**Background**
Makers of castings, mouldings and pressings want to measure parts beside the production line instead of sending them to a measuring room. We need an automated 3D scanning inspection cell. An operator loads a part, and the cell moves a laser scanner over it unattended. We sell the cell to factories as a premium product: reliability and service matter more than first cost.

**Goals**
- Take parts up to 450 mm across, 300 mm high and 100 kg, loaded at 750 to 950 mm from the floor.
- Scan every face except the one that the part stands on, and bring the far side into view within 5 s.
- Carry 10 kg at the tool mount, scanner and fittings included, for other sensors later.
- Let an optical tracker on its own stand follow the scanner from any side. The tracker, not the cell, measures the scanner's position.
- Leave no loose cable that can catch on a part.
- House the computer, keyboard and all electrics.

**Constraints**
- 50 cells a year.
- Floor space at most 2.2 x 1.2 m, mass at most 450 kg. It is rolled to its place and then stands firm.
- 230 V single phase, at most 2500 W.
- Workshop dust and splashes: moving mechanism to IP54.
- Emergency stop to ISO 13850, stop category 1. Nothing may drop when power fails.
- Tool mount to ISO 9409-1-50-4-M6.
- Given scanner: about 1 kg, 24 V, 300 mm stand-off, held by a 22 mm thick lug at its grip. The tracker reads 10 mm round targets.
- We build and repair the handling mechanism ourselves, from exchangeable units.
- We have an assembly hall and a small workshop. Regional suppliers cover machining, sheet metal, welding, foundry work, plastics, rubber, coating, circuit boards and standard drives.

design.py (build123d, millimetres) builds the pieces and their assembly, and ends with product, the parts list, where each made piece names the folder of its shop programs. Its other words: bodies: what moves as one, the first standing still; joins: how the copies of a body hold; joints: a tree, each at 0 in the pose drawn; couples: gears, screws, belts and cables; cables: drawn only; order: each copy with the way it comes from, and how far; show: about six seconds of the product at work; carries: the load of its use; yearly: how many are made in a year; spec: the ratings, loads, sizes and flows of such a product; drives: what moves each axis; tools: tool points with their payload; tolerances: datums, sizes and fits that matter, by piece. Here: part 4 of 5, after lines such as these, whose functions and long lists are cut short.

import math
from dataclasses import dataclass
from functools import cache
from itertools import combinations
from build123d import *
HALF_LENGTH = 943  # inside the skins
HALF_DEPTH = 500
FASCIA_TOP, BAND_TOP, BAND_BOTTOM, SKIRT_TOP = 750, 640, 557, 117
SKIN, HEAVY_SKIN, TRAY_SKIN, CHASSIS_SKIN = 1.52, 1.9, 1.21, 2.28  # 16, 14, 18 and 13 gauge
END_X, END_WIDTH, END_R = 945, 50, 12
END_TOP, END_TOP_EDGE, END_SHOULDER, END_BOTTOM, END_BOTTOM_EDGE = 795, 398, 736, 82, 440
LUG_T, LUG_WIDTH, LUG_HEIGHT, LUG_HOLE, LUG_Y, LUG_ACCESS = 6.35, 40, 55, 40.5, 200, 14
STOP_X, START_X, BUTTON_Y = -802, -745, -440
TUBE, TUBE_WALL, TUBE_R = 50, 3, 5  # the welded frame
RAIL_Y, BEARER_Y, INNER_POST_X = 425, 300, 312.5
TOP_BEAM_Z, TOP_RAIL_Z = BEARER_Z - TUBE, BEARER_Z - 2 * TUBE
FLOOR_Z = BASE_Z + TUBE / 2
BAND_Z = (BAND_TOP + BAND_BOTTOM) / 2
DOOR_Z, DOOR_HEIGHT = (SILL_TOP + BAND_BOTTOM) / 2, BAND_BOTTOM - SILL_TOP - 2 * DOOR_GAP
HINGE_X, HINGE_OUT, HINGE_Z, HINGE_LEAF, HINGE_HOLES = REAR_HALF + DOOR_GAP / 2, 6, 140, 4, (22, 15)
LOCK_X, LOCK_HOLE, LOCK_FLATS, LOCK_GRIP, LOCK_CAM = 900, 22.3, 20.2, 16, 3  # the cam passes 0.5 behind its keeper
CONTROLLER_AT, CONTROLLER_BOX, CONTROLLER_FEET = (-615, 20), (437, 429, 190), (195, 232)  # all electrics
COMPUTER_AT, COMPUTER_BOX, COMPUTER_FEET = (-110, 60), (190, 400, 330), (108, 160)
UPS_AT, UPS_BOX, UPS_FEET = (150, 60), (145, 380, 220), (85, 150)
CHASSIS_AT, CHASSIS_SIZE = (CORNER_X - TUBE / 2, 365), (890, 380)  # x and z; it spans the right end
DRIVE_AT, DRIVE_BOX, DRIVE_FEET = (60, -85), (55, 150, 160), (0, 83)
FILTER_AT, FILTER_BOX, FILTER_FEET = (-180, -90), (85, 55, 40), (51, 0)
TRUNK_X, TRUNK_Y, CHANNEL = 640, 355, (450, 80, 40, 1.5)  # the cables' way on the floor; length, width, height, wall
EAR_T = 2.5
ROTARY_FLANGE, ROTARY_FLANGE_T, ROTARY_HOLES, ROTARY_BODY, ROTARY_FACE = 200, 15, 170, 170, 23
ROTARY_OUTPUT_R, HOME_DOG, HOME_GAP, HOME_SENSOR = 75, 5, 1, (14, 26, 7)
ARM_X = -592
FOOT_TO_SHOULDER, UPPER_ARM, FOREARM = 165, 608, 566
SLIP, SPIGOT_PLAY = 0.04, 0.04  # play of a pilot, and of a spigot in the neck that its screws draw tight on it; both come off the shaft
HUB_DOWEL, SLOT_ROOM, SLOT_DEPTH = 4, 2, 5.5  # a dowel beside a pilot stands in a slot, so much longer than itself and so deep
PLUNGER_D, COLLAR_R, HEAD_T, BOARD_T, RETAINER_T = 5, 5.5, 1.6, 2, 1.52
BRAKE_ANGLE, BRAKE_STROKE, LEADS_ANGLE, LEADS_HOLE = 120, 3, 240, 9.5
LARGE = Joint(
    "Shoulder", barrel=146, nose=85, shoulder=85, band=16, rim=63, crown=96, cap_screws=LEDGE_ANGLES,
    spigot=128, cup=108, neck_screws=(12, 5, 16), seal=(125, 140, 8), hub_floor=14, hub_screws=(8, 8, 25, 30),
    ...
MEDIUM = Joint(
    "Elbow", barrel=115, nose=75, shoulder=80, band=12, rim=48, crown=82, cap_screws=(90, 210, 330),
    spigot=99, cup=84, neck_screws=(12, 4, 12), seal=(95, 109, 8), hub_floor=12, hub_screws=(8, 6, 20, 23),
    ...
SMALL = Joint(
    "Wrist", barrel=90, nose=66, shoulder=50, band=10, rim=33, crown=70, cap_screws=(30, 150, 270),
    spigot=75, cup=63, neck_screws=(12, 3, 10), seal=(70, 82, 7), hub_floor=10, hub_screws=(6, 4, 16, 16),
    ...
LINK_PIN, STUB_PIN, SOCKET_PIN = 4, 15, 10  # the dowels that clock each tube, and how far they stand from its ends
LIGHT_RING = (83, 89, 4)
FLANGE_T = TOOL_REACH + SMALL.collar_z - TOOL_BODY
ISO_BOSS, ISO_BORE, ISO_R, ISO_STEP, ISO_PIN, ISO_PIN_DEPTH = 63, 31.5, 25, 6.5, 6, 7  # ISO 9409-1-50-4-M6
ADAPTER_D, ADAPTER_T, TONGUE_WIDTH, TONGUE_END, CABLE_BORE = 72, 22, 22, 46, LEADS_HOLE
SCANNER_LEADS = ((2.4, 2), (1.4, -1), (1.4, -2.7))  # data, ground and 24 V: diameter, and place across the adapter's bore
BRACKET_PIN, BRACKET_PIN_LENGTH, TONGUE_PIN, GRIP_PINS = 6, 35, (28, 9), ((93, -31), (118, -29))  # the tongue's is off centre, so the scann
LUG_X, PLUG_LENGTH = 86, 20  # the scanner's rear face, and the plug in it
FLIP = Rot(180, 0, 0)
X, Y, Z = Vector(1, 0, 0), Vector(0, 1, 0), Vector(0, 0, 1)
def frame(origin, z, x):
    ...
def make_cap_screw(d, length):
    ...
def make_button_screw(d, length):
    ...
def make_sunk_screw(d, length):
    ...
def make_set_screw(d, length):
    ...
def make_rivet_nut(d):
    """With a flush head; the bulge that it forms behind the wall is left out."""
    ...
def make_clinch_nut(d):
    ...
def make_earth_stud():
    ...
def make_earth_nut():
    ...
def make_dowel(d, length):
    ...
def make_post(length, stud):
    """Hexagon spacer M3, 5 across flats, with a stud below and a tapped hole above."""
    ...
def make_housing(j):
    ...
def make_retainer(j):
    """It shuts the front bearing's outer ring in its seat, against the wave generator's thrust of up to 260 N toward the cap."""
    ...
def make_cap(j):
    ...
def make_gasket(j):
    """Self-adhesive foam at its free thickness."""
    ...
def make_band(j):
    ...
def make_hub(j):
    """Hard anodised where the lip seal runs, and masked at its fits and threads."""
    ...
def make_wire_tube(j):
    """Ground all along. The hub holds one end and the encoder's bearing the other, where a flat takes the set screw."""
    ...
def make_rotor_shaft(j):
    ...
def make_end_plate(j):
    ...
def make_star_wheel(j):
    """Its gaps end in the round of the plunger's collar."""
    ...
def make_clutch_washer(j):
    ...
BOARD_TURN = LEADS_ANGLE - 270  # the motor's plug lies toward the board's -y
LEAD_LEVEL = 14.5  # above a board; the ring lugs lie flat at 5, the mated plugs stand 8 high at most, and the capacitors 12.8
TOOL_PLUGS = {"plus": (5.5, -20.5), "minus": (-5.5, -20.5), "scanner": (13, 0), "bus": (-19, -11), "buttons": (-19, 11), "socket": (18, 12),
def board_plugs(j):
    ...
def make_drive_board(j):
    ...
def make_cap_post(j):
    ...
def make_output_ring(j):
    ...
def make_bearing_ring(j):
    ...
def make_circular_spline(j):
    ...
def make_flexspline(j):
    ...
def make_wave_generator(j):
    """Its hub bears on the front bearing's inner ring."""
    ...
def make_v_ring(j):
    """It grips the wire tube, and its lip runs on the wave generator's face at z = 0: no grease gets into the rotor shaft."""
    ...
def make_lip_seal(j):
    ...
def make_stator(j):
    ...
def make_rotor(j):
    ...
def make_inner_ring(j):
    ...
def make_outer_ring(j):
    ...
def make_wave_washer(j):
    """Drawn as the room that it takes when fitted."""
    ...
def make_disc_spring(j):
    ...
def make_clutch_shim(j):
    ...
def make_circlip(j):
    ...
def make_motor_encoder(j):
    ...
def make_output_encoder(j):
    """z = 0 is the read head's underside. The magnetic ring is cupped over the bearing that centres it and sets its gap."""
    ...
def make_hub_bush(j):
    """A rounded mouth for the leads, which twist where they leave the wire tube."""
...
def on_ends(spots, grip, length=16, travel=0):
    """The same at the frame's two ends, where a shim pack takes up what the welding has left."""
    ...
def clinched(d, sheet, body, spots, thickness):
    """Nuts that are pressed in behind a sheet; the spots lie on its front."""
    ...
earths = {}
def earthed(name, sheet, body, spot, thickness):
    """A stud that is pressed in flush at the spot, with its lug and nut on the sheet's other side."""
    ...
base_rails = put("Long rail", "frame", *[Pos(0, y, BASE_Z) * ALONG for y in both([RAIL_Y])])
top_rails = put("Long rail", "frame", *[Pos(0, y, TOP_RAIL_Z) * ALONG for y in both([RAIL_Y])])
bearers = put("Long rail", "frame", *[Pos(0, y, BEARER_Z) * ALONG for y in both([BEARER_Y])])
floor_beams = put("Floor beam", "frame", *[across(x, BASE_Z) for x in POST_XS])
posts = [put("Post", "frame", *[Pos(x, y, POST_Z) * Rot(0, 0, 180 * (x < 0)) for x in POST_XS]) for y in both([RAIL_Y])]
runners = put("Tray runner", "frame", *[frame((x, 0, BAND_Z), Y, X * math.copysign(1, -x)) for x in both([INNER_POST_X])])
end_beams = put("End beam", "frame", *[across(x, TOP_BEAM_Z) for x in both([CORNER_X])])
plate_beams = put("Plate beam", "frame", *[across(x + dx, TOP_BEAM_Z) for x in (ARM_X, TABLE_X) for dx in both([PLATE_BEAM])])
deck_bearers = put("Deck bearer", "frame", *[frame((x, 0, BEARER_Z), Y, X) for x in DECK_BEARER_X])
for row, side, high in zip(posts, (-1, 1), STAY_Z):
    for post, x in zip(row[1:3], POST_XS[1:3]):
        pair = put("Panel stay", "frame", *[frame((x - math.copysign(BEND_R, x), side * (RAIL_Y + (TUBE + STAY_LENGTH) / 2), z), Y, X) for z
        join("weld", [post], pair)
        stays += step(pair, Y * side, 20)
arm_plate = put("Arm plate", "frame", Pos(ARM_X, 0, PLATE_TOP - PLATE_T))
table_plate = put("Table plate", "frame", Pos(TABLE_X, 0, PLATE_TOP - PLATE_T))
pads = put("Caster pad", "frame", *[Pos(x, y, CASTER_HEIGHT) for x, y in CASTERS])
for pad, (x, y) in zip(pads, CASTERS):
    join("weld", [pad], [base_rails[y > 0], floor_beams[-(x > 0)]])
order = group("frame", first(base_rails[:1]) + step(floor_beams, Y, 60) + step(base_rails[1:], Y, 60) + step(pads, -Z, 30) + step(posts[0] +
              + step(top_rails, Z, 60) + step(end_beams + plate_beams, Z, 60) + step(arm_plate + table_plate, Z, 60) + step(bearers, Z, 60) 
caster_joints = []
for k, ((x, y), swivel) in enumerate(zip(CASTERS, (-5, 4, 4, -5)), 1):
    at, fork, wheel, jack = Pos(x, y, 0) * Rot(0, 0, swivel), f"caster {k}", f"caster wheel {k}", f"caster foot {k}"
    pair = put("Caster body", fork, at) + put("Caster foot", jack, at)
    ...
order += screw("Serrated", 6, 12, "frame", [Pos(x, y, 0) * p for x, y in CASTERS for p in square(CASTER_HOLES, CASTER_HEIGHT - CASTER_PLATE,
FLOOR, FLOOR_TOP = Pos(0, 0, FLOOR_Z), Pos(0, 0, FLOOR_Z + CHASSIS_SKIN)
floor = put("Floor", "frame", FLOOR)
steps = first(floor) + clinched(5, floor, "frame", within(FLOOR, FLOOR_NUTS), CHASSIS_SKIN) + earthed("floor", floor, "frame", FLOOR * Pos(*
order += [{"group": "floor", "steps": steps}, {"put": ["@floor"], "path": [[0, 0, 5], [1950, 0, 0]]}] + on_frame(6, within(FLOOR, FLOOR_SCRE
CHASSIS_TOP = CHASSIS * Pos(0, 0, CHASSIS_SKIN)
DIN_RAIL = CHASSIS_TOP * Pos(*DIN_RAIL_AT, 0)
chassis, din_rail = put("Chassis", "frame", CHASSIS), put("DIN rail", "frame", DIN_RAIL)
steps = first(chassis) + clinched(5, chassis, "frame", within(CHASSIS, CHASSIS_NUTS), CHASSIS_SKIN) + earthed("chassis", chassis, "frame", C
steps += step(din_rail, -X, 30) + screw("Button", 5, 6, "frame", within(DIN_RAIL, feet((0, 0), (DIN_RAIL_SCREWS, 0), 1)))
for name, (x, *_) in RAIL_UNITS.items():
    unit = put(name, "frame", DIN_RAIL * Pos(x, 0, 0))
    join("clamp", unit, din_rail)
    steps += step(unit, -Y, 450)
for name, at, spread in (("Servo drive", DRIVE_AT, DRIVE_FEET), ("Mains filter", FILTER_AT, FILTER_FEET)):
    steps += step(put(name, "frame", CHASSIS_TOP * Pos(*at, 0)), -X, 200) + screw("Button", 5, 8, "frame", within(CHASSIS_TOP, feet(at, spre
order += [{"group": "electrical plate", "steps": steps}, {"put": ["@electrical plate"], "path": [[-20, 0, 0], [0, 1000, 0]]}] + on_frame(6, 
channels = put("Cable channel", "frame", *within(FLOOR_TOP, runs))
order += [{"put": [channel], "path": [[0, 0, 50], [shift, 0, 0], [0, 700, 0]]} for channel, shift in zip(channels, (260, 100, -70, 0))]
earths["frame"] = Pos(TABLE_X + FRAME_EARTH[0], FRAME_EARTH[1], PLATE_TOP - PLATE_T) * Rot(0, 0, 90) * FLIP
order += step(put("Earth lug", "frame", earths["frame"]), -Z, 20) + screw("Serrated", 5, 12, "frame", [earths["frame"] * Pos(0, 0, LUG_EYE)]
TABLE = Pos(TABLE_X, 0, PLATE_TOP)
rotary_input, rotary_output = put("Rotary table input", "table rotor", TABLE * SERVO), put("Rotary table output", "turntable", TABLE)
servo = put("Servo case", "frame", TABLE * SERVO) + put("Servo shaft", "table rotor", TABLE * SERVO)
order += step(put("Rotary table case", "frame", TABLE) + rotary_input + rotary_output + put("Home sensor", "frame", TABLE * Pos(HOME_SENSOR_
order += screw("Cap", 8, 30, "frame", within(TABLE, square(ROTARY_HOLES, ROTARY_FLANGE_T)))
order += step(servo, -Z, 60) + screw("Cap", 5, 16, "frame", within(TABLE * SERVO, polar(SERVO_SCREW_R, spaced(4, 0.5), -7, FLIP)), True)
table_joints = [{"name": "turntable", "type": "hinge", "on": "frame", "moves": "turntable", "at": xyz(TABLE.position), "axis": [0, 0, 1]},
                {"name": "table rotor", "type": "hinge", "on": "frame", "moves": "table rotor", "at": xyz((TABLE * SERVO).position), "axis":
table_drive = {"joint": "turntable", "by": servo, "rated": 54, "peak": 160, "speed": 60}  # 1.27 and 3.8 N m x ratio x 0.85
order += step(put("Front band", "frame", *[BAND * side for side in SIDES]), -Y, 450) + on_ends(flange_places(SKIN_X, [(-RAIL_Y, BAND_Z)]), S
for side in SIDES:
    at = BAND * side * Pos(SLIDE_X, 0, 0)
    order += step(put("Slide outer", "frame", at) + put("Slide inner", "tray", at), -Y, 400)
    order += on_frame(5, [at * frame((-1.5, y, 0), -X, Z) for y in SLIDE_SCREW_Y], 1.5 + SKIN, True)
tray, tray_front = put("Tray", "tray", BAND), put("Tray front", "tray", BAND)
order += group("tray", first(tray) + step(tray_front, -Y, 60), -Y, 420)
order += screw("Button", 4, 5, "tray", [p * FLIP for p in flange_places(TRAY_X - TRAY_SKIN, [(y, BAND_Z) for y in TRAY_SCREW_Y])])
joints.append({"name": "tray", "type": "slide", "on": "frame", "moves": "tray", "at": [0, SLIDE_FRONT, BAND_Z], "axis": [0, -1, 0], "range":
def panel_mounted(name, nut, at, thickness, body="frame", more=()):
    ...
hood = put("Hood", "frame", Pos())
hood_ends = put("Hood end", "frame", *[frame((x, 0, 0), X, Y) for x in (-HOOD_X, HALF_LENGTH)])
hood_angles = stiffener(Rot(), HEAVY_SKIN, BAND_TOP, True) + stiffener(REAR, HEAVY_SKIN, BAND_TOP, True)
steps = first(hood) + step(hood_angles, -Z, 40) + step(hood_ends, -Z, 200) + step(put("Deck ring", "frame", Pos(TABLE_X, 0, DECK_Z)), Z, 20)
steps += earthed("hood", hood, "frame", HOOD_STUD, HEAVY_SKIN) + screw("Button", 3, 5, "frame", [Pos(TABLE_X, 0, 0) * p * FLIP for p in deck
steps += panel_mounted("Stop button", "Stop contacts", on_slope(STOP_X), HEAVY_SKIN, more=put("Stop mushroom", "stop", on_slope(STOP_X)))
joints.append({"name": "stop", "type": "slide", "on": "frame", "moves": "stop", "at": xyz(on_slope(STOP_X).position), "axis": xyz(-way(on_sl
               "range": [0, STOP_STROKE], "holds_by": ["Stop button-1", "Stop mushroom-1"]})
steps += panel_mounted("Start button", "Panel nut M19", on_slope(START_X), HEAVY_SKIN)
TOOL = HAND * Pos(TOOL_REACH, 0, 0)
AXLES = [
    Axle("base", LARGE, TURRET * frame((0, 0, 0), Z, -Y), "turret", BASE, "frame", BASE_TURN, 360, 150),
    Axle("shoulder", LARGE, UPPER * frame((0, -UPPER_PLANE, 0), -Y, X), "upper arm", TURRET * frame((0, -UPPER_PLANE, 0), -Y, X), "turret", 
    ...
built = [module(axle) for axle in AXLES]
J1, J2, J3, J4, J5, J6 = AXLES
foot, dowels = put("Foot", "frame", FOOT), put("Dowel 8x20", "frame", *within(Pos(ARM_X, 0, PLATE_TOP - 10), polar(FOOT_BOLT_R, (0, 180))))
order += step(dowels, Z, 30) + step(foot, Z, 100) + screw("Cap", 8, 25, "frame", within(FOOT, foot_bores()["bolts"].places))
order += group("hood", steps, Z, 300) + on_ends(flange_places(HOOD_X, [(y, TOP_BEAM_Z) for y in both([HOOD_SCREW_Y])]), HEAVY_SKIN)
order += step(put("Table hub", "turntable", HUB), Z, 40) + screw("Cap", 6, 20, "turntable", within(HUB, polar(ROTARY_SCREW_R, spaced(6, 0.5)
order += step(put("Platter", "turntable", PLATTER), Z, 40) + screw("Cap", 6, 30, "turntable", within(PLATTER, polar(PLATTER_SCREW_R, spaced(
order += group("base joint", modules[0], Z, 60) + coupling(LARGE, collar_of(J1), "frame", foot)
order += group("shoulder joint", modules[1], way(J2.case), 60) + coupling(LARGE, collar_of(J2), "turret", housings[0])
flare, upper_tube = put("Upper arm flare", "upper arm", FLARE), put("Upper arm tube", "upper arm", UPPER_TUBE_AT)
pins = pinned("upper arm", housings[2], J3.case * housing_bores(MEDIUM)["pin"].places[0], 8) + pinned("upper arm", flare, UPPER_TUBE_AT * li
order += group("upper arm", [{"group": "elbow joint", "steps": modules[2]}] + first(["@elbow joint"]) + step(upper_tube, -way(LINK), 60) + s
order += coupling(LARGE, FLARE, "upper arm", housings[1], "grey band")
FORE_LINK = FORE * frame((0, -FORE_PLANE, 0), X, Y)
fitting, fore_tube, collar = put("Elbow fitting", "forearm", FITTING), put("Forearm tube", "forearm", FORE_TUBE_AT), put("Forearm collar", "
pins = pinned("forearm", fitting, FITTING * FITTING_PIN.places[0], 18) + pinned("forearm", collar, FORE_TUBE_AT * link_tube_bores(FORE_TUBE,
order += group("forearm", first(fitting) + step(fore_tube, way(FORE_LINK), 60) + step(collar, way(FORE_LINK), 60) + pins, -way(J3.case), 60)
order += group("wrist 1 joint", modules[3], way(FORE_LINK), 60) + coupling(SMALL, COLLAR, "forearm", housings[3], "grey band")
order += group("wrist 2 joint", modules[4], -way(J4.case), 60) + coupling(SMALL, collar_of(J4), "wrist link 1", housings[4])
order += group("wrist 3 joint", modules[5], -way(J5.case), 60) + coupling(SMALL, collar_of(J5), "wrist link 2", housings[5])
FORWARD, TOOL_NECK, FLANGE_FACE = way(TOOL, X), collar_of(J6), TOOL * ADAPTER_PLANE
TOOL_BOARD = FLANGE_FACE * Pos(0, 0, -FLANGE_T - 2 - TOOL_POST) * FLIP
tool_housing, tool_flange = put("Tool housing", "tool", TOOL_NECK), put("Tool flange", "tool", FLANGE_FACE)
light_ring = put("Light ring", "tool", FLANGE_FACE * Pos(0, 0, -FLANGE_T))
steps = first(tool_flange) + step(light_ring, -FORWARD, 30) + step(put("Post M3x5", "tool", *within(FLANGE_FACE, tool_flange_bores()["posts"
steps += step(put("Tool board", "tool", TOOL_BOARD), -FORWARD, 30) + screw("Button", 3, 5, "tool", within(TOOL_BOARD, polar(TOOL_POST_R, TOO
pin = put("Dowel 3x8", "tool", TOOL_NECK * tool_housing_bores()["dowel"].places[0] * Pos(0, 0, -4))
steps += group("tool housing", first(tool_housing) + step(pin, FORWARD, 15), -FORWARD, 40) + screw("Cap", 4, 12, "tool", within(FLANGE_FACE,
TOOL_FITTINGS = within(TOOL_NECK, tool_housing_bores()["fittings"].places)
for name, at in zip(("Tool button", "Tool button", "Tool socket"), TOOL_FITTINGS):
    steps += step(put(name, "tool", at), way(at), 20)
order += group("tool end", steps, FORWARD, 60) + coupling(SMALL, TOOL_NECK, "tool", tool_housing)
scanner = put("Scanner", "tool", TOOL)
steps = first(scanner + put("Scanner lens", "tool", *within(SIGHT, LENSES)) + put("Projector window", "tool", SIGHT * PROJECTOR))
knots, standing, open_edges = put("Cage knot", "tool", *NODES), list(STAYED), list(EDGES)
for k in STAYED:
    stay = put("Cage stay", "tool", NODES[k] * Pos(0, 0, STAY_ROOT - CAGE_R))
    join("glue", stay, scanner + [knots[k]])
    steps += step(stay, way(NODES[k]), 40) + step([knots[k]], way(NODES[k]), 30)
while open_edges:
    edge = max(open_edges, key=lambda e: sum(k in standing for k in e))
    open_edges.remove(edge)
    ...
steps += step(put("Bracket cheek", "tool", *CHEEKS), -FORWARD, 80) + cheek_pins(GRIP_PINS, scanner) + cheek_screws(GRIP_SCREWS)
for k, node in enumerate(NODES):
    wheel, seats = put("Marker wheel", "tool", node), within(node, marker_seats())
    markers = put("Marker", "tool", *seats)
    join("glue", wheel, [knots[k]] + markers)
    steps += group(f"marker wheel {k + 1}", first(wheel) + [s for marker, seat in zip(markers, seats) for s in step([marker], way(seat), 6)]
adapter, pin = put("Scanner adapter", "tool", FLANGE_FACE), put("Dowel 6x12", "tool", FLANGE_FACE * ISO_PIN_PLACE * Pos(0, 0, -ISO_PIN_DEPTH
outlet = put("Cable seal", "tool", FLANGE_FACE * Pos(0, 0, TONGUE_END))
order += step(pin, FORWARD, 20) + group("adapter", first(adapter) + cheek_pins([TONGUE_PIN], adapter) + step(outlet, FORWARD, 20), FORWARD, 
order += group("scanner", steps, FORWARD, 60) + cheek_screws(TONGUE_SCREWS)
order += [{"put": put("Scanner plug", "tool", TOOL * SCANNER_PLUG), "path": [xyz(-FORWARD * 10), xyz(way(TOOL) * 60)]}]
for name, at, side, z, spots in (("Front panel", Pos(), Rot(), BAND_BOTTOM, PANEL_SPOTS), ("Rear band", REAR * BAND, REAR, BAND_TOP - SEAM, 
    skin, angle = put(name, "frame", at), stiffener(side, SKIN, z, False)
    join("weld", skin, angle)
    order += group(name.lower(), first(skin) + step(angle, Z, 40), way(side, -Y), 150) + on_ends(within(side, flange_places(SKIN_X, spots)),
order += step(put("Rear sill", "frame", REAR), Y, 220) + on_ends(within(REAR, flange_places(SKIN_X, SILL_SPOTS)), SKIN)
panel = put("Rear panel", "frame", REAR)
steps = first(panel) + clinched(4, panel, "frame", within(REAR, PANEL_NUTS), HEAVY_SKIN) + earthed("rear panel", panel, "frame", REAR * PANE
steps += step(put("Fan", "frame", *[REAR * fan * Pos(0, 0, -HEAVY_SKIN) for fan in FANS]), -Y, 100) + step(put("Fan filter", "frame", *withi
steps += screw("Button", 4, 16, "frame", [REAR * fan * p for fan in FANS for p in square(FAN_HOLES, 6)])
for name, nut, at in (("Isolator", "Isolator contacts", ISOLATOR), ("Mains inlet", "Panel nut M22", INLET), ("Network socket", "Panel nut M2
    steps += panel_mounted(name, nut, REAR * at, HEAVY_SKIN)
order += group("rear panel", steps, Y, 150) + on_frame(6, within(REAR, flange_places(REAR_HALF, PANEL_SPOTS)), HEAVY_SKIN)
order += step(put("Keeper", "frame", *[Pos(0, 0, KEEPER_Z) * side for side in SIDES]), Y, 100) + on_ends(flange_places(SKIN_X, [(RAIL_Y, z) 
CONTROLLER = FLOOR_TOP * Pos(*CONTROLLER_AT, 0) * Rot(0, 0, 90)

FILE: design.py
for name, (at, spread) in FLOOR_UNITS.items():
    sideways = [] if name == "Controller" else [[TRUNK_X - 150 - at[0], 0, 0]]
    unit = put(name, "frame", FLOOR_TOP * Pos(*at, 0) if sideways else CONTROLLER)
    order += [{"put": unit, "path": [[0, 0, CHANNEL[2] + 5], *sideways, [0, 750, 0]]}]
    (screws,) = screw("Button", 5, 8, "frame", within(FLOOR_TOP, feet(at, spread, EAR_T)))
    order += [{"put": screws["put"], "path": [[0, 0, COMPUTER_BOX[2] + 30], *sideways, [0, 750, 0]]}]

for side in (-1, 1):
    rims = put("End rim", "frame", *[Pos(side * (END_X + END_WIDTH / 2), 0, 0) * turn for turn in (Rot(), REAR)])
    WALL = frame((side * (END_X + END_WIDTH - SKIN), 0, 0), X * side, Y * side)
    wall = put("End wall", "frame", WALL)
    LUGS = [frame((side * x, y, z), X * side, Y * side * up) for y in both([LUG_Y]) for x, z, up in ((HALF_LENGTH, END_BOTTOM + SKIN, 1), (HOOD_X, END_TOP - SKIN, -1))]
    lugs = put("End lug", "frame", *LUGS)
    join("weld", rims, wall)
    join("weld", rims[:1], rims[1:] + lugs[:2])
    join("weld", rims[1:], lugs[2:])
    order += group(f"end cap {side:+d}", first(wall) + step(rims[:1], -Y, 60) + step(rims[1:], Y, 60) + step(lugs, -X * side, 20), X * side, 80)
    for pair, grip in ((LUGS[::2], LUG_T), (LUGS[1::2], LUG_T + HEAVY_SKIN)):
        order += on_ends([lug * lug_bores()[0].places[0] for lug in pair], grip, 20, END_WIDTH + 30)
    plugs = put("Blanking plug", "frame", *within(WALL, ACCESS_HOLES))
    join("press", plugs, wall)
    order += step(plugs, X * side, 20)

# The doors stand shut but unlocked: a quarter turn takes each cam behind its keeper.

for side, hand in ((-1, "left"), (1, "right")):
    door, lock = f"{hand} door", f"{hand} lock"
    at = frame((side * DOOR_EDGE, HALF_DEPTH, DOOR_Z), Y, X * side)
    hinges = [at * Pos(HINGE_X - DOOR_EDGE, z, HINGE_OUT) for z in both([HINGE_Z])]
    leaf_screws = [[hinge * Pos(x, y, HINGE_LEAF - HINGE_OUT) for hinge in hinges for y in both([HINGE_HOLES[1]])] for x in both([HINGE_HOLES[0]])]
    leaf = put("Door", door, at)
    steps = first(leaf) + clinched(4, leaf, door, within(at, DOOR_NUTS), HEAVY_SKIN) + earthed(door, leaf, door, at * DOOR_STUD, HEAVY_SKIN)
    steps += panel_mounted("Lock body", "Panel nut M22", at * LOCK, HEAVY_SKIN, door, put("Lock spindle", lock, at * LOCK))
    steps += step(put("Lock cam", lock, at * LOCK), -Y, 20) + screw("Button", 4, 8, lock, [at * LOCK * Pos(0, 0, -LOCK_GRIP - LOCK_CAM) * FLIP])
    for hinge in hinges:
        steps += step(put("Fixed leaf", "frame", hinge) + put("Door leaf", door, hinge), Y, 20)
    steps += screw("Button", 4, 8, door, leaf_screws[1])
    order += group(door, steps, Y, 60) + screw("Button", 4, 8, "frame", leaf_screws[0])
    joints += [{"name": lock, "type": "hinge", "on": door, "moves": lock, "at": xyz((at * LOCK).position), "axis": [0, -1, 0], "range": [0, 90], "holds_by": "hand"},
               {"name": door, "type": "hinge", "on": "frame", "moves": door, "at": xyz(hinges[0].position), "axis": [0, 0, side], "range": [0, 110], "holds_by": "hand"}]

order[2:2] = inserted(*zip(*rivet_nuts), 16) + inserted(*zip(*shims), 10)  # they are set in the coated frame, before all else
joints += table_joints + caster_joints
drives.append(table_drive)


# ---------------------------------------------------------------- cables, all
#
# 230 V 16 A: inlet, isolator, breaker, filter, terminal block; from there the controller (6 A), the UPS and its computer (2 A),
#     the 24 V supply (1 A), and through the contactor the servo drive (3 A). Each is a sheathed cable with its earth core.
#     The UPS keeps the computer live behind the isolator, until its own switch is turned off.
# Earth: frame, chassis, floor, hood, rear panel and both doors have a lead and a stud of their own; serrated screws bond the other skins.
# 48 V 25 A: controller, then from board to board through each joint's hollow shaft and window. The leads are PTFE wire, 2.1 mm2 up to
#     the elbow and 0.8 mm2 from there on, behind the 12 A fuse on the elbow's board. Their ring lugs pass the bores singly, and are
#     M3 on plus and M4 on minus, so they can't be swapped. The controller keeps the sum of the drives under 25 A.
#     Each drive board feeds its motor (three leads; 32 A peak at base and shoulder, 22 A at the elbow, 8 A in the wrist), its brake (48 V, 63 mA,
#     two leads) and its read head (3.3 V, both encoders). The tool board makes 24 V 2.4 A: 0.85 for the scanner, 1.5 for the socket behind
#     a fuse that resets, and the rest for buttons and light ring.
# 48 V 1 A, the safety line: from the controller's safety board, in one cable of four cores with the CAN bus, which ends on the tool board.
#     It is the only supply of the six brake coils and gate drivers.
# 24 V 5 A: power supply, to the safety relay, the network switch and both fans.
# Stop, category 1: both channels of the stop button, and the start button, go to the safety relay. Its instant contacts have the controller
#     and the servo drive brake with their motors. A second later its delayed contacts drop the contactor, the servo drive's torque and the
#     safety line: the gates go dead and the brakes fall in, whatever the boards' programs or the charge on the 48 V do.
# Turntable: the servo drive feeds the servo motor, and reads its encoder and the home sensor.
# Data: the scanner's cable runs through the arm to the controller; the switch joins controller, computer, servo drive and the socket.
#     That cable and the scanner's 24 V end in one screw plug. The optical tracker stands apart, and keeps time over the network.
#     So that a module comes off by itself, the cable has a plug under each cap; it is drawn in one length

cables = []
MOTOR_LEADS = {LARGE: 3, MEDIUM: 2.2, SMALL: 1.4}  # outside diameters of PTFE wire with 3.3, 1.5 and 0.5 mm2
RED, BLUE_LEAD, GREY_LEAD, DARK_LEAD, EARTH_LEAD = "red rubber", "blue rubber", "grey rubber", "black rubber", "green rubber"


def on(body, place, *points):
    return [(body, (place * Pos(*point)).position) for point in points]


def cable(d, finish, route):
    """Lays a cable from corner to corner, and rounds each to 3.5 diameters where there is room."""
    legs = [b - a for (_, a), (_, b) in zip(route, route[1:])]
    through = [[route[0][0], xyz(route[0][1]), xyz(legs[0].normalized())]]
    for k, ((body, corner), before, after) in enumerate(zip(route[1:], legs, legs[1:])):
        room = min(before.length * (0.95 if k == 0 else 0.49), after.length * (0.95 if k == len(legs) - 2 else 0.49))
        setback = min(room, 3.5 * d * math.tan(math.radians(before.get_angle(after)) / 2))
        ends = ((-setback, before), (setback, after)) if setback > 0.2 else ((0, before),)
        through += [[body, xyz(corner + leg.normalized() * by), xyz(leg.normalized())] for by, leg in ends]
    cables.append({"d": d, "finish": finish, "through": through + [[route[-1][0], xyz(route[-1][1]), xyz(legs[-1].normalized())]]})


def into_plug(body, board, plug, dx=0.0, level=LEAD_LEVEL):
    """From a board up to the level at which the leads cross it."""
    return on(body, board, (plug[0] + dx, plug[1], BOARD_T), (plug[0] + dx, plug[1], BOARD_T + level))


def board_of(axle):
    return axle.case * Pos(0, 0, axle.size.board_z) * Rot(0, 0, BOARD_TURN)


def down_the_shaft(axle, y):
    """Long enough to take the joint's turns as twist."""
    j = axle.size
    return on(axle.case_body, axle.case, (0, y, j.board_z + BOARD_T + LEAD_LEVEL), (0, y, j.board_z - 4)) + on(axle.output_body, axle.output, (0, y, j.collar_z + 20))


def out_of_the_window(axle, y):
    j = axle.size
    inside, outside = j.board_r - 2.5, j.r + 7.5
    return on(axle.case_body, axle.case, (inside, y, j.board_z + BOARD_T + LEAD_LEVEL), (inside, y, j.window_z), (outside, y, j.window_z), (outside, y, 0))


def socket_of_controller(k, aside=0.0):
    y, z, _ = CONTROLLER_SOCKETS[k]
    return CONTROLLER * frame((CONTROLLER_BOX[0] / 2 + 22, y + aside, CONTROLLER_LIFT + z), X, Z)


def harness(k, y):
    """One stretch of the arm's harness, from the place before joint k to that joint; the last one ends at the tool."""
    if k == 0:
        return on("frame", Pos(ARM_X, y, 0), (0, 0, TOP_RAIL_Z + y)) + down_the_shaft(J1, y)[::-1]
    before = (out_of_the_window if k < 3 else down_the_shaft)(AXLES[k - 1], y)
    between = on("forearm", FORE_LINK, (y, 0, 0), (y, 0, FOREARM - 90)) if k == 3 else []
    return before + between + ([] if k == 6 else (down_the_shaft if k < 2 else out_of_the_window)(AXLES[k], y)[::-1])


def from_controller(k, y):
    at = socket_of_controller(k, y * (k == 0))
    return on("frame", at, (0, 0, 0), (0, 0, 18), (TOP_RAIL_Z + y - at.position.Z, 0, 18))


def to_scanner(y):
    return on("tool", TOOL, (TONGUE_END, y, 0), (LUG_X - PLUG_LENGTH, y, 0))


# Side by side in the wire tubes: each lead's place up to the elbow, and from there on.
for finish, lanes, plug in ((RED, (3.2, 2.8), "plus"), (DARK_LEAD, (0.8, 1.1), "minus"), (BLUE_LEAD, (-1.2, -0.6), "bus")):
    inlet, outlet, dx = ("bus in", "bus out", 0) if plug == "bus" else (plug, plug, 1.5)  # two ring lugs share a terminal
    starts = [from_controller(0, lanes[0])] + [into_plug(a.case_body, board_of(a), board_plugs(a.size)["wrist feed" if (a, plug) == (J3, "plus") else outlet], dx) for a in AXLES]
    ends = [into_plug(a.case_body, board_of(a), board_plugs(a.size)[inlet], -dx) for a in AXLES] + [into_plug("tool", TOOL_BOARD, TOOL_PLUGS[plug])]
    for k, (start, end) in enumerate(zip(starts, ends)):
        y = lanes[k > 2]
        last = on("tool", TOOL_BOARD, (0, y, BOARD_T + LEAD_LEVEL)) if k == 6 else []
        cable(1.6 if plug == "bus" or k > 2 else 2.4, finish, start + harness(k, y) + last + end[::-1])
lead, y = SCANNER_LEADS[0]
cable(lead, GREY_LEAD, from_controller(1, -3.2) + [point for k in range(7) for point in harness(k, -2.7 if k > 2 else -3.2)] + on("tool", TOOL, (-FLANGE_T, y, 0)) + to_scanner(y))

for axle in AXLES:
    j, body, board, plugs = axle.size, axle.case_body, board_of(axle), board_plugs(axle.size)
    level, lead, notch = j.board_z + BOARD_T + LEAD_LEVEL, MOTOR_LEADS[j], max(j.board_r - 1.5 + 2.5 * (j is MEDIUM), j.leads_r + 3)
    for k in (-1, 0, 1):
        x, y = j.leads_r + lead * (-0.3 if k else 0.6), -k * (lead + 0.1)
        way_up = on(body, axle.case * Rot(0, 0, LEADS_ANGLE), (x, y / 2, j.ledge_z - 1), (x, y / 2, j.plate_z + 5), (notch, y, j.board_z - 6), (notch, y, level))
        cable(lead, (RED, DARK_LEAD, BLUE_LEAD)[k], way_up + into_plug(body, board, plugs["VUW"[k]])[::-1])
    by_brake, x = axle.case * Rot(0, 0, BRAKE_ANGLE), j.board_r - 1.5
    for y in (-2.2, -1):
        cable(1, RED if y < -2 else DARK_LEAD, on(body, by_brake, (j.brake_r + 8.6, y, j.plate_z + 15), (x, y, j.plate_z + 15), (x, y, level)) + into_plug(body, board, plugs["brake"], y + 1.6)[::-1])
    head = on(body, axle.case * read_head_plug(j), (0, 0, j.head_z + 5), (0, 0, j.head_z + 10.8))
    cable(1.6, GREY_LEAD, head + on(body, by_brake, (x, 1.4, j.head_z + 10.8), (x, 1.4, level - 6)) + into_plug(body, board, plugs["encoders"], 0, LEAD_LEVEL - 6)[::-1])

for lead, y in SCANNER_LEADS[1:]:
    cable(lead, RED if y < -2 else DARK_LEAD, into_plug("tool", TOOL_BOARD, TOOL_PLUGS["scanner"], y + 1.85) + on("tool", TOOL_BOARD, (0, -y, BOARD_T + LEAD_LEVEL)) + to_scanner(y))
for at, plug in zip(TOOL_FITTINGS, ("buttons", "buttons", "socket")):
    lanes = (-1.8, -0.6, 0.6, 1.8) if plug == "socket" else (-0.6, 0.6)  # the socket has 24 V, ground, an output and an input
    for y, finish in zip(lanes, (RED, DARK_LEAD, BLUE_LEAD, GREY_LEAD)):
        cable(1, finish, on("tool", at, (0, y, -11), (0, y, -18), (-LEAD_LEVEL + 2, y, -18)) + into_plug("tool", TOOL_BOARD, TOOL_PLUGS[plug], y)[::-1])
for finish, aside in ((RED, -0.6), (DARK_LEAD, 0.6)):
    inward = on("tool", Pos(way(TOOL) * aside) * FLANGE_FACE * RING_LEAD, (0, 0, 0), (0, 0, 3.5 - LIGHT_RING[0] / 2))
    cable(1, finish, inward + on("tool", TOOL_BOARD, (-aside, 3.5, BOARD_T + LEAD_LEVEL)) + into_plug("tool", TOOL_BOARD, TOOL_PLUGS["ring"], aside)[::-1])

# In the cabinet, the cables drop from the chassis into the channel on the floor, and rise from it to their units.
# Where they follow a member of the frame, ties hold them to it; the ties and the plugs are not drawn

SLOT, SLOTS_ABREAST = 9, 8


def lead_out(at, length=0.0, *corners):
    """A cable's end at a terminal: straight out, then along each (axis, coordinate) in turn."""
    points = [at.position] + [at.position + way(at) * length] * (length > 0)
    for axis, value in corners:
        points.append(points[-1] + axis * (value - points[-1].dot(axis)))
    return [("frame", point) for point in points]


def rail(name, x=0.0, y=0.0):
    along, _, _, depth = RAIL_UNITS[name]
    return lead_out(DIN_RAIL * Pos(along + x, y, depth))


def on_chassis(at, box, x=0.0, y=0.0):
    return lead_out(CHASSIS_TOP * Pos(at[0] + x, at[1] + y, box[2]))


def on_floor(at, box, x, z, length=0):
    return lead_out(FLOOR_TOP * frame((at[0] + x, at[1] + box[1] / 2, z), Y, X), length)


def at_rear(at, depth, x=0.0, y=0.0, length=0):
    return lead_out(REAR * at * Pos(x, y, -depth) * FLIP, length)


def under_slope(x, depth, aside, lane):
    """Along the arm's outer beam and the top rail, to the inner post."""
    corners = (Y, -340), (Z, TOP_RAIL_Z - lane), (Y, RAIL_Y - TUBE / 2 - 4), (X, TUBE / 2 + 10 + lane - INNER_POST_X)
    return lead_out(on_slope(x + aside) * Pos(0, 0, -depth) * FLIP, 14, *corners)


def at_servo(y, z, length):
    return lead_out(TABLE * SERVO * frame((0, y, z), Y, X), length)


def at_lug(name, length, *corners):
    return lead_out(earths[name] * frame((17, 0, 2.5), X, Z), length, *corners)


def door_strap(name):
    """It hangs in a loop beside the hinges, and twists as the door swings."""
    held = [(name, point) for _, point in at_lug(name, 40, (Z, DOOR_Z - 40))]
    return held + lead_out(Pos(held[-1][1] + Vector(0, -25, -110)), 0, (Y, RAIL_Y))


FILTER, DRIVE, COMPUTER, UPS = (FILTER_AT, FILTER_BOX), (DRIVE_AT, DRIVE_BOX), (COMPUTER_AT, COMPUTER_BOX), (UPS_AT, UPS_BOX)
LIVE, EARTH = ([rail("Terminal block", (k - (count - 1) / 2) * pitch, y) for k in range(count)] for count, pitch, y in ((5, 13, 8), (8, 8, -8)))
BY_THE_CHASSIS = [
    (8, DARK_LEAD, rail("Breaker", 0, -15), on_chassis(*FILTER, 25)),
    (8, DARK_LEAD, on_chassis(*FILTER, -25), LIVE[0]),
    (6, DARK_LEAD, LIVE[3], rail("Power supply", 0, -25)),
    (6, DARK_LEAD, LIVE[4], rail("Contactor", 10, 14)),
    (6, DARK_LEAD, rail("Contactor", 10, -14), on_chassis(*DRIVE, 12, 40)),
    (3.5, EARTH_LEAD, EARTH[0], at_lug("chassis", 25)),
    (3.5, EARTH_LEAD, EARTH[1], at_lug("floor", 15, (Z, FLOOR_Z + 40))),
    (3.5, EARTH_LEAD, EARTH[2], at_lug("frame", 60, (Z, TOP_RAIL_Z))),
    (4, GREY_LEAD, rail("Power supply", 12, 25), rail("Safety relay", -5, 24)),
    (4, GREY_LEAD, rail("Power supply", 4, 25), rail("Network switch", 0, 28)),
    (4, GREY_LEAD, rail("Safety relay", -5, -12), rail("Contactor", -14)),
    (4, GREY_LEAD, rail("Safety relay", 5, -12), on_chassis(*DRIVE, -12, 40)),
    (7, "orange rubber", on_chassis(*DRIVE, 12, -40), at_servo(37, -85, 50)),
    (6, GREY_LEAD, on_chassis(*DRIVE, -12, -40), at_servo(35, -111, 35)),
    (3, GREY_LEAD, on_chassis(*DRIVE, -12, 0), lead_out(TABLE * frame((HOME_SENSOR_X + HOME_SENSOR[0] / 2, 0, ROTARY_FLANGE_T + 3.5), X, Z), 76, (Z, TOP_RAIL_Z))),
    (5, BLUE_LEAD, rail("Network switch", 0, -28), on_chassis(*DRIVE, 12, 0)),
]
IN_THE_CHANNEL = [
    (8, DARK_LEAD, rail("Breaker", 0, 15), at_rear(ISOLATOR, 44, 0, -8)),
    (8, DARK_LEAD, LIVE[1], lead_out(socket_of_controller(2))),
    (7, DARK_LEAD, LIVE[2], on_floor(*UPS, 55, 120)),
    *[(3.5, EARTH_LEAD, terminal, end) for terminal, end in zip(EARTH[3:], (
        at_rear(INLET, 28, 5, -5), at_lug("rear panel", 20), at_lug("hood", 15, (Y, RAIL_Y + 40), (Z, BAND_Z)), door_strap("left door"), door_strap("right door")))],
    *[(2, finish, rail("Power supply", -4 - 8 * k, y), at_rear(fan, 38 + HEAVY_SKIN, 58.5, y - 25)) for k, fan in enumerate(FANS) for finish, y in ((RED, 28), (DARK_LEAD, 22))],
    *[(3.5, GREY_LEAD, rail("Safety relay", x, 12), under_slope(STOP_X, 42 + HEAVY_SKIN, x, lane)) for x, lane in ((-5, 0), (5, 4))],
    *[(2, finish, rail("Safety relay", x, 0), under_slope(START_X, 30, x, lane)) for finish, x, lane in ((RED, -3, 8), (DARK_LEAD, 3, 11))],
    (5, GREY_LEAD, rail("Safety relay", 0, -24), lead_out(socket_of_controller(4))),
    (5, BLUE_LEAD, rail("Network switch", 0, 14), at_rear(NETWORK, 28)),
    (5, BLUE_LEAD, rail("Network switch", 0, 0), on_floor(*COMPUTER, -75, 220)),
    (5, BLUE_LEAD, rail("Network switch", 0, -14), lead_out(socket_of_controller(3))),
]
for k, (d, finish, start, end) in enumerate(BY_THE_CHASSIS):
    lane = min(CHASSIS_AT[0] - 140, start[0][1].X - 32, end[0][1].X - 32 if len(end) == 1 else math.inf) - 7 * (k % 3)
    cable(d, finish, start + [("frame", Vector(lane, side[-1][1].Y, side[-1][1].Z)) for side in (start, end)] + end[::-1])
for k, (d, finish, start, end) in enumerate(sorted(IN_THE_CHANNEL, key=lambda wire: wire[3][-1][1].X)):
    aside, z = SLOT * (k % SLOTS_ABREAST - (SLOTS_ABREAST - 1) / 2), FLOOR_TOP.position.Z + CHANNEL[3] + SLOT * (k // SLOTS_ABREAST + 0.5)
    x, y, near, far = TRUNK_X + aside, TRUNK_Y + aside, start[-1][1], end[-1][1]
    over = [(far.X, y, far.Z)] if far.Z < BAND_TOP else []
    cable(d, finish, start + on("frame", Pos(), (x, near.Y, near.Z), (x, near.Y, z), (x, y, z), (far.X, y, z), *over) + end[::-1])
cable(8, DARK_LEAD, at_rear(INLET, 28, -3, 3, 66) + at_rear(ISOLATOR, 44, 0, 8, 50)[::-1])
cable(7, DARK_LEAD, on_floor(*UPS, -55, 120, 45) + on_floor(*COMPUTER, 75, 120, 35)[::-1])

def copies(name, piece):
    return [place * piece for place in places[name]]


if __name__ == "__main__":
    assembly = Compound(children=[
        *copies("Long rail", make_member("Long rail")),  # Long rail
        *copies("Floor beam", make_member("Floor beam")),  # Floor beam
        *copies("Post", make_member("Post")),  # Post
        *copies("Tray runner", make_member("Tray runner")),  # Tray runner
        *copies("End beam", make_member("End beam")),  # End beam
        *copies("Plate beam", make_member("Plate beam")),  # Plate beam
        *copies("Deck bearer", make_member("Deck bearer")),  # Deck bearer
        *copies("Panel stay", make_member("Panel stay")),  # Panel stay
        *copies("Arm plate", make_arm_plate()),  # Arm plate
        *copies("Table plate", make_table_plate()),  # Table plate
        *copies("Caster pad", make_caster_pad()),  # Caster pad
        *copies("Caster body", make_caster_body()),  # Caster body
        *copies("Caster foot", make_caster_foot()),  # Caster foot
        *copies("Caster plate", make_caster_plate()),  # Caster plate
        *copies("Caster wheel", make_caster_wheel()),  # Caster wheel
        *copies("Thumb wheel", make_thumb_wheel()),  # Thumb wheel
        *copies("Serrated screw M6x12", make_button_screw(6, 12)),  # Serrated screw M6x12
        *copies("Floor", make_floor()),  # Floor
        *copies("Clinch nut M5", make_clinch_nut(5)),  # Clinch nut M5
        *copies("Earth stud", make_earth_stud()),  # Earth stud
        *copies("Earth lug", make_earth_lug()),  # Earth lug
        *copies("Earth nut", make_earth_nut()),  # Earth nut
        *copies("Rivet nut M6", make_rivet_nut(6)),  # Rivet nut M6
        *copies("Chassis", make_chassis()),  # Chassis
        *copies("DIN rail", make_din_rail()),  # DIN rail
        *copies("Button screw M5x6", make_button_screw(5, 6)),  # Button screw M5x6
        *copies("Terminal block", make_rail_unit("Terminal block")),  # Terminal block
        *copies("Breaker", make_rail_unit("Breaker")),  # Breaker
        *copies("Power supply", make_rail_unit("Power supply")),  # Power supply
        *copies("Safety relay", make_rail_unit("Safety relay")),  # Safety relay
        *copies("Contactor", make_rail_unit("Contactor")),  # Contactor
        *copies("Network switch", make_rail_unit("Network switch")),  # Network switch
        *copies("Servo drive", make_servo_drive()),  # Servo drive
        *copies("Button screw M5x8", make_button_screw(5, 8)),  # Button screw M5x8
        *copies("Mains filter", make_mains_filter()),  # Mains filter
        *copies("Cable channel", make_cable_channel()),  # Cable channel
        *copies("Serrated screw M5x12", make_button_screw(5, 12)),  # Serrated screw M5x12
        *copies("Rotary table input", make_rotary_input()),  # Rotary table input
        *copies("Rotary table output", make_rotary_output()),  # Rotary table output
        *copies("Servo case", make_servo_case()),  # Servo case
        *copies("Servo shaft", make_servo_shaft()),  # Servo shaft
        *copies("Rotary table case", make_rotary_case()),  # Rotary table case
        *copies("Home sensor", make_home_sensor()),  # Home sensor
        *copies("Cap screw M8x30", make_cap_screw(8, 30)),  # Cap screw M8x30
        *copies("Cap screw M5x16", make_cap_screw(5, 16)),  # Cap screw M5x16
        *copies("Front band", make_front_band()),  # Front band
        *copies("Frame shim", make_frame_shim()),  # Frame shim
        *copies("Serrated screw M6x16", make_button_screw(6, 16)),  # Serrated screw M6x16
        *copies("Slide outer", make_slide_outer()),  # Slide outer
        *copies("Slide inner", make_slide_inner()),  # Slide inner
        *copies("Rivet nut M5", make_rivet_nut(5)),  # Rivet nut M5
        *copies("Tray", make_tray()),  # Tray
        *copies("Tray front", make_tray_front()),  # Tray front
        *copies("Button screw M4x5", make_button_screw(4, 5)),  # Button screw M4x5
        *copies("Hood", make_hood()),  # Hood
        *copies("Hood end", make_hood_end()),  # Hood end
        *copies("Stiffener", make_stiffener()),  # Stiffener
        *copies("Deck ring", make_deck_ring()),  # Deck ring
        *copies("Button screw M3x5", make_button_screw(3, 5)),  # Button screw M3x5
        *copies("Stop mushroom", make_stop_mushroom()),  # Stop mushroom
        *copies("Stop button", make_stop_body()),  # Stop button
        *copies("Stop contacts", make_contact_block()),  # Stop contacts
        *copies("Start button", make_start_button()),  # Start button
        *copies("Panel nut M19", make_panel_nut(19)),  # Panel nut M19
        *copies("Shoulder housing", make_housing(LARGE)),  # Shoulder housing
        *copies("Shoulder stator", make_stator(LARGE)),  # Shoulder stator
        *copies("Shoulder rotor shaft", make_rotor_shaft(LARGE)),  # Shoulder rotor shaft
        *copies("Shoulder rotor", make_rotor(LARGE)),  # Shoulder rotor
        *copies("Shoulder bearing outer ring", make_outer_ring(LARGE)),  # Shoulder bearing outer ring
        *copies("Shoulder bearing inner ring", make_inner_ring(LARGE)),  # Shoulder bearing inner ring
        *copies("Shoulder end plate", make_end_plate(LARGE)),  # Shoulder end plate
        *copies("Shoulder motor encoder", make_motor_encoder(LARGE)),  # Shoulder motor encoder
        *copies("Shoulder wave washer", make_wave_washer(LARGE)),  # Shoulder wave washer
        *copies("Cap screw M3x10", make_cap_screw(3, 10)),  # Cap screw M3x10
        *copies("Button screw M3x8", make_button_screw(3, 8)),  # Button screw M3x8
        *copies("Shoulder clutch washer", make_clutch_washer(LARGE)),  # Shoulder clutch washer
        *copies("Shoulder star wheel", make_star_wheel(LARGE)),  # Shoulder star wheel
        *copies("Shoulder disc spring", make_disc_spring(LARGE)),  # Shoulder disc spring
        *copies("Shoulder circlip", make_circlip(LARGE)),  # Shoulder circlip
        *copies("Shoulder clutch shim", make_clutch_shim(LARGE)),  # Shoulder clutch shim
        *copies("Shoulder retainer", make_retainer(LARGE)),  # Shoulder retainer
        *copies("Shoulder V-ring", make_v_ring(LARGE)),  # Shoulder V-ring
        *copies("Solenoid", make_solenoid()),  # Solenoid
        *copies("Plunger", make_plunger()),  # Plunger
        *copies("Lead bush", make_lead_bush()),  # Lead bush
        *copies("Cap screw M2.5x6", make_cap_screw(2.5, 6)),  # Cap screw M2.5x6
        *copies("Post M3x14", make_post(14, 5)),  # Post M3x14
        *copies("Shoulder read head", make_read_head(LARGE)),  # Shoulder read head
        *copies("Post M3x12", make_post(12, 5)),  # Post M3x12
        *copies("Shoulder wave generator", make_wave_generator(LARGE)),  # Shoulder wave generator
        *copies("Shoulder flexspline", make_flexspline(LARGE)),  # Shoulder flexspline
        *copies("Shoulder circular spline", make_circular_spline(LARGE)),  # Shoulder circular spline
        *copies("Shoulder bearing ring", make_bearing_ring(LARGE)),  # Shoulder bearing ring
        *copies("Shoulder output ring", make_output_ring(LARGE)),  # Shoulder output ring
        *copies("Shoulder lip seal", make_lip_seal(LARGE)),  # Shoulder lip seal
        *copies("Shoulder hub", make_hub(LARGE)),  # Shoulder hub
        *copies("Shoulder wire tube", make_wire_tube(LARGE)),  # Shoulder wire tube
        *copies("Dowel 4x10", make_dowel(HUB_DOWEL, 10)),  # Dowel 4x10
        *copies("Cap screw M6x22", make_cap_screw(6, 22)),  # Cap screw M6x22
        *copies("Shoulder hub bush", make_hub_bush(LARGE)),  # Shoulder hub bush
        *copies("Cap screw M8x25", make_cap_screw(8, 25)),  # Cap screw M8x25
        *copies("Shoulder output encoder", make_output_encoder(LARGE)),  # Shoulder output encoder
        *copies("Set screw M3x3", make_set_screw(3, 3)),  # Set screw M3x3
        *copies("Arm drive board", make_drive_board(LARGE)),  # Arm drive board
        *copies("Wire bush", make_wire_bush()),  # Wire bush
        *copies("Button screw M3x6", make_button_screw(3, 6)),  # Button screw M3x6
        *copies("Shoulder cap post", make_cap_post(LARGE)),  # Shoulder cap post
        *copies("Shoulder cap", make_cap(LARGE)),  # Shoulder cap
        *copies("Shoulder gasket", make_gasket(LARGE)),  # Shoulder gasket
        *copies("Seal screw M3x8", make_cap_screw(3, 8)),  # Seal screw M3x8
        *copies("Elbow housing", make_housing(MEDIUM)),  # Elbow housing
        *copies("Elbow stator", make_stator(MEDIUM)),  # Elbow stator
        *copies("Elbow rotor shaft", make_rotor_shaft(MEDIUM)),  # Elbow rotor shaft
        *copies("Elbow rotor", make_rotor(MEDIUM)),  # Elbow rotor
        *copies("Elbow bearing outer ring", make_outer_ring(MEDIUM)),  # Elbow bearing outer ring
        *copies("Elbow bearing inner ring", make_inner_ring(MEDIUM)),  # Elbow bearing inner ring
        *copies("Elbow end plate", make_end_plate(MEDIUM)),  # Elbow end plate
        *copies("Elbow motor encoder", make_motor_encoder(MEDIUM)),  # Elbow motor encoder
        *copies("Elbow wave washer", make_wave_washer(MEDIUM)),  # Elbow wave washer
        *copies("Elbow clutch washer", make_clutch_washer(MEDIUM)),  # Elbow clutch washer
        *copies("Elbow star wheel", make_star_wheel(MEDIUM)),  # Elbow star wheel
        *copies("Elbow disc spring", make_disc_spring(MEDIUM)),  # Elbow disc spring
        *copies("Elbow circlip", make_circlip(MEDIUM)),  # Elbow circlip
        *copies("Elbow clutch shim", make_clutch_shim(MEDIUM)),  # Elbow clutch shim
        *copies("Elbow retainer", make_retainer(MEDIUM)),  # Elbow retainer
        *copies("Elbow V-ring", make_v_ring(MEDIUM)),  # Elbow V-ring
        *copies("Elbow read head", make_read_head(MEDIUM)),  # Elbow read head
        *copies("Elbow wave generator", make_wave_generator(MEDIUM)),  # Elbow wave generator
        *copies("Elbow flexspline", make_flexspline(MEDIUM)),  # Elbow flexspline
        *copies("Elbow circular spline", make_circular_spline(MEDIUM)),  # Elbow circular spline
        *copies("Elbow bearing ring", make_bearing_ring(MEDIUM)),  # Elbow bearing ring
        *copies("Elbow output ring", make_output_ring(MEDIUM)),  # Elbow output ring
        *copies("Elbow lip seal", make_lip_seal(MEDIUM)),  # Elbow lip seal
        *copies("Elbow hub", make_hub(MEDIUM)),  # Elbow hub
        *copies("Elbow wire tube", make_wire_tube(MEDIUM)),  # Elbow wire tube
        *copies("Cap screw M5x18", make_cap_screw(5, 18)),  # Cap screw M5x18
        *copies("Elbow hub bush", make_hub_bush(MEDIUM)),  # Elbow hub bush
        *copies("Cap screw M6x20", make_cap_screw(6, 20)),  # Cap screw M6x20
        *copies("Elbow output encoder", make_output_encoder(MEDIUM)),  # Elbow output encoder
        *copies("Elbow cap post", make_cap_post(MEDIUM)),  # Elbow cap post
        *copies("Elbow cap", make_cap(MEDIUM)),  # Elbow cap
        *copies("Elbow gasket", make_gasket(MEDIUM)),  # Elbow gasket
        *copies("Wrist housing", make_housing(SMALL)),  # Wrist housing
        *copies("Wrist stator", make_stator(SMALL)),  # Wrist stator
        *copies("Wrist rotor shaft", make_rotor_shaft(SMALL)),  # Wrist rotor shaft
        *copies("Wrist rotor", make_rotor(SMALL)),  # Wrist rotor
        *copies("Wrist bearing outer ring", make_outer_ring(SMALL)),  # Wrist bearing outer ring
        *copies("Wrist bearing inner ring", make_inner_ring(SMALL)),  # Wrist bearing inner ring
        *copies("Wrist end plate", make_end_plate(SMALL)),  # Wrist end plate
        *copies("Wrist motor encoder", make_motor_encoder(SMALL)),  # Wrist motor encoder
        *copies("Wrist wave washer", make_wave_washer(SMALL)),  # Wrist wave washer
        *copies("Wrist clutch washer", make_clutch_washer(SMALL)),  # Wrist clutch washer
        *copies("Wrist star wheel", make_star_wheel(SMALL)),  # Wrist star wheel
        *copies("Wrist disc spring", make_disc_spring(SMALL)),  # Wrist disc spring
        *copies("Wrist circlip", make_circlip(SMALL)),  # Wrist circlip
        *copies("Wrist clutch shim", make_clutch_shim(SMALL)),  # Wrist clutch shim
        *copies("Wrist retainer", make_retainer(SMALL)),  # Wrist retainer
        *copies("Wrist V-ring", make_v_ring(SMALL)),  # Wrist V-ring
        *copies("Wrist read head", make_read_head(SMALL)),  # Wrist read head
        *copies("Wrist wave generator", make_wave_generator(SMALL)),  # Wrist wave generator
        *copies("Wrist flexspline", make_flexspline(SMALL)),  # Wrist flexspline
        *copies("Wrist circular spline", make_circular_spline(SMALL)),  # Wrist circular spline
        *copies("Wrist bearing ring", make_bearing_ring(SMALL)),  # Wrist bearing ring
        *copies("Wrist output ring", make_output_ring(SMALL)),  # Wrist output ring
        *copies("Wrist lip seal", make_lip_seal(SMALL)),  # Wrist lip seal
        *copies("Wrist hub", make_hub(SMALL)),  # Wrist hub
        *copies("Wrist wire tube", make_wire_tube(SMALL)),  # Wrist wire tube
        *copies("Cap screw M4x14", make_cap_screw(4, 14)),  # Cap screw M4x14
        *copies("Wrist hub bush", make_hub_bush(SMALL)),  # Wrist hub bush
        *copies("Cap screw M4x16", make_cap_screw(4, 16)),  # Cap screw M4x16
        *copies("Wrist output encoder", make_output_encoder(SMALL)),  # Wrist output encoder
        *copies("Wrist drive board", make_drive_board(SMALL)),  # Wrist drive board
        *copies("Wrist cap post", make_cap_post(SMALL)),  # Wrist cap post
        *copies("Wrist cap", make_cap(SMALL)),  # Wrist cap
        *copies("Wrist gasket", make_gasket(SMALL)),  # Wrist gasket
        *copies("Foot", make_foot()),  # Foot
        *copies("Dowel 8x20", make_dowel(8, 20)),  # Dowel 8x20
        *copies("Table hub", make_table_hub()),  # Table hub
        *copies("Platter", make_platter()),  # Platter
        *copies("Cap screw M6x30", make_cap_screw(6, 30)),  # Cap screw M6x30
        *copies("Sunk screw M5x16", make_sunk_screw(5, 16)),  # Sunk screw M5x16
        *copies("Shoulder band", make_band(LARGE)),  # Shoulder band
        *copies("Upper arm flare", make_flare()),  # Upper arm flare
        *copies("Upper arm tube", make_upper_tube()),  # Upper arm tube
        *copies("Shoulder grey band", make_band(LARGE)),  # Shoulder grey band
        *copies("Elbow fitting", make_elbow_fitting()),  # Elbow fitting
        *copies("Forearm tube", make_forearm_tube()),  # Forearm tube
        *copies("Forearm collar", make_collar()),  # Forearm collar
        *copies("Dowel 4x6", make_dowel(LINK_PIN, 6)),  # Dowel 4x6
        *copies("Dowel 4x8", make_dowel(LINK_PIN, 8)),  # Dowel 4x8
        *copies("Dowel 4x18", make_dowel(LINK_PIN, 18)),  # Dowel 4x18
        *copies("Sunk screw M4x12", make_sunk_screw(4, 12)),  # Sunk screw M4x12
        *copies("Elbow band", make_band(MEDIUM)),  # Elbow band
        *copies("Sunk screw M3x10", make_sunk_screw(3, 10)),  # Sunk screw M3x10
        *copies("Wrist grey band", make_band(SMALL)),  # Wrist grey band
        *copies("Wrist band", make_band(SMALL)),  # Wrist band
        *copies("Tool housing", make_tool_housing()),  # Tool housing
        *copies("Tool flange", make_tool_flange()),  # Tool flange
        *copies("Dowel 3x8", make_dowel(3, 8)),  # Dowel 3x8
        *copies("Light ring", make_light_ring()),  # Light ring
        *copies("Post M3x5", make_post(5, 5)),  # Post M3x5
        *copies("Tool board", make_tool_board()),  # Tool board
        *copies("Cap screw M4x12", make_cap_screw(4, 12)),  # Cap screw M4x12
        *copies("Tool button", make_tool_button()),  # Tool button
        *copies("Tool socket", make_tool_socket()),  # Tool socket
        *copies("Scanner", make_scanner()),  # Scanner
        *copies("Scanner lens", make_lens()),  # Scanner lens
        *copies("Projector window", make_projector_window()),  # Projector window
        *copies("Cage knot", make_knot()),  # Cage knot
        *copies("Cage stay", make_stay()),  # Cage stay
        *copies("Cage strut", make_strut()),  # Cage strut
        *copies("Bracket cheek", make_cheek()),  # Bracket cheek
        *copies("Button screw M5x16", make_button_screw(5, 16)),  # Button screw M5x16
        *copies("Marker wheel", make_marker_wheel()),  # Marker wheel
        *copies("Marker", make_marker()),  # Marker
        *copies("Scanner adapter", make_adapter()),  # Scanner adapter
        *copies("Cable seal", make_cable_seal()),  # Cable seal
        *copies("Dowel 6x12", make_dowel(ISO_PIN, 12)),  # Dowel 6x12
        *copies("Dowel 6x35", make_dowel(BRACKET_PIN, BRACKET_PIN_LENGTH)),  # Dowel 6x35
        *copies("Scanner plug", make_scanner_plug()),  # Scanner plug
        *copies("Front panel", make_front_panel()),  # Front panel
        *copies("Rear band", make_rear_band()),  # Rear band
        *copies("Rear sill", make_rear_sill()),  # Rear sill
        *copies("Rear panel", make_rear_panel()),  # Rear panel
        *copies("Clinch nut M4", make_clinch_nut(4)),  # Clinch nut M4
        *copies("Fan", make_fan()),  # Fan
        *copies("Fan filter", make_fan_filter()),  # Fan filter
        *copies("Button screw M4x16", make_button_screw(4, 16)),  # Button screw M4x16
        *copies("Isolator", make_isolator()),  # Isolator
        *copies("Isolator contacts", make_contact_block()),  # Isolator contacts
        *copies("Mains inlet", make_panel_socket()),  # Mains inlet
        *copies("Panel nut M22", make_panel_nut(22)),  # Panel nut M22
        *copies("Network socket", make_panel_socket()),  # Network socket
        *copies("Keeper", make_keeper()),  # Keeper
        *copies("Controller", make_controller()),  # Controller
        *copies("Computer", make_computer()),  # Computer
        *copies("UPS", make_ups()),  # UPS
        *copies("End rim", make_end_rim()),  # End rim
        *copies("End wall", make_end_wall()),  # End wall
        *copies("End lug", make_end_lug()),  # End lug
        *copies("Serrated screw M6x20", make_button_screw(6, 20)),  # Serrated screw M6x20
        *copies("Blanking plug", make_blanking_plug()),  # Blanking plug
        *copies("Door", make_door()),  # Door
        *copies("Lock spindle", make_lock_spindle()),  # Lock spindle
        *copies("Lock body", make_lock_body()),  # Lock body
        *copies("Lock cam", make_lock_cam()),  # Lock cam
        *copies("Button screw M4x8", make_button_screw(4, 8)),  # Button screw M4x8
        *copies("Fixed leaf", make_fixed_leaf()),  # Fixed leaf
        *copies("Door leaf", make_door_leaf()),  # Door leaf
    ])

HUB_ALLOY, ALLOY, CASTING, SHEET_STEEL, FRAME_STEEL, ZINC_SHEET = "aluminium 7075-T6", "aluminium 6061-T6", "aluminium A356", "steel DC01", "mild steel S235", "galvanised steel DX51D"
STAINLESS = "stainless steel 304"
PALE, BLACK, GREY, BLUE, MATT_BLACK, FRAME_GREY = "#d9e7ec paint", "#1b1c1b paint", "#a4a8bf paint", "#2860b8 paint", "#1e1b20 paint", "dark grey paint"


def threads(bores):
    bores = bores.values() if isinstance(bores, dict) else bores
    return [{"male": False, "d": b.d, "pitch": b.pitch, "from": xyz(p.position), "to": xyz((p * Pos(0, 0, -b.depth)).position)} for b in bores if b.tap for p in b.places]


def made(name, material, finish, **more):
    return {name: {"folder": more.pop("like", name).lower().replace(" ", "_"), "material": material, "finish": finish, **more}}


def bought(name, what, material, finish, grams, tapped=(), **more):
    return {name: {"bought": what, "material": material, "finish": finish, "grams": grams, **({"threads": list(tapped)} if tapped else {}), **more}}


def spigot_fit(j):
    return {"features": [{"at": [(j.spigot - SPIGOT_PLAY) / 2, 0, -j.neck / 2], "size": "js6"}]}


def neck_fit(j, at=Pos()):
    return {"features": [{"at": xyz((at * Pos(j.spigot / 2, 0, -j.neck / 2)).position), "size": "JS7"}]}


def post(name, length, stud):
    return bought(name, f"hexagon spacer M3 x {length:g}, male and female", "brass", "nickel", round(0.15 * length + 0.4, 1), [thread(True, 3, 0.5, 0, -stud), thread(False, 3, 0.5, length, max(length - 8, 1))])
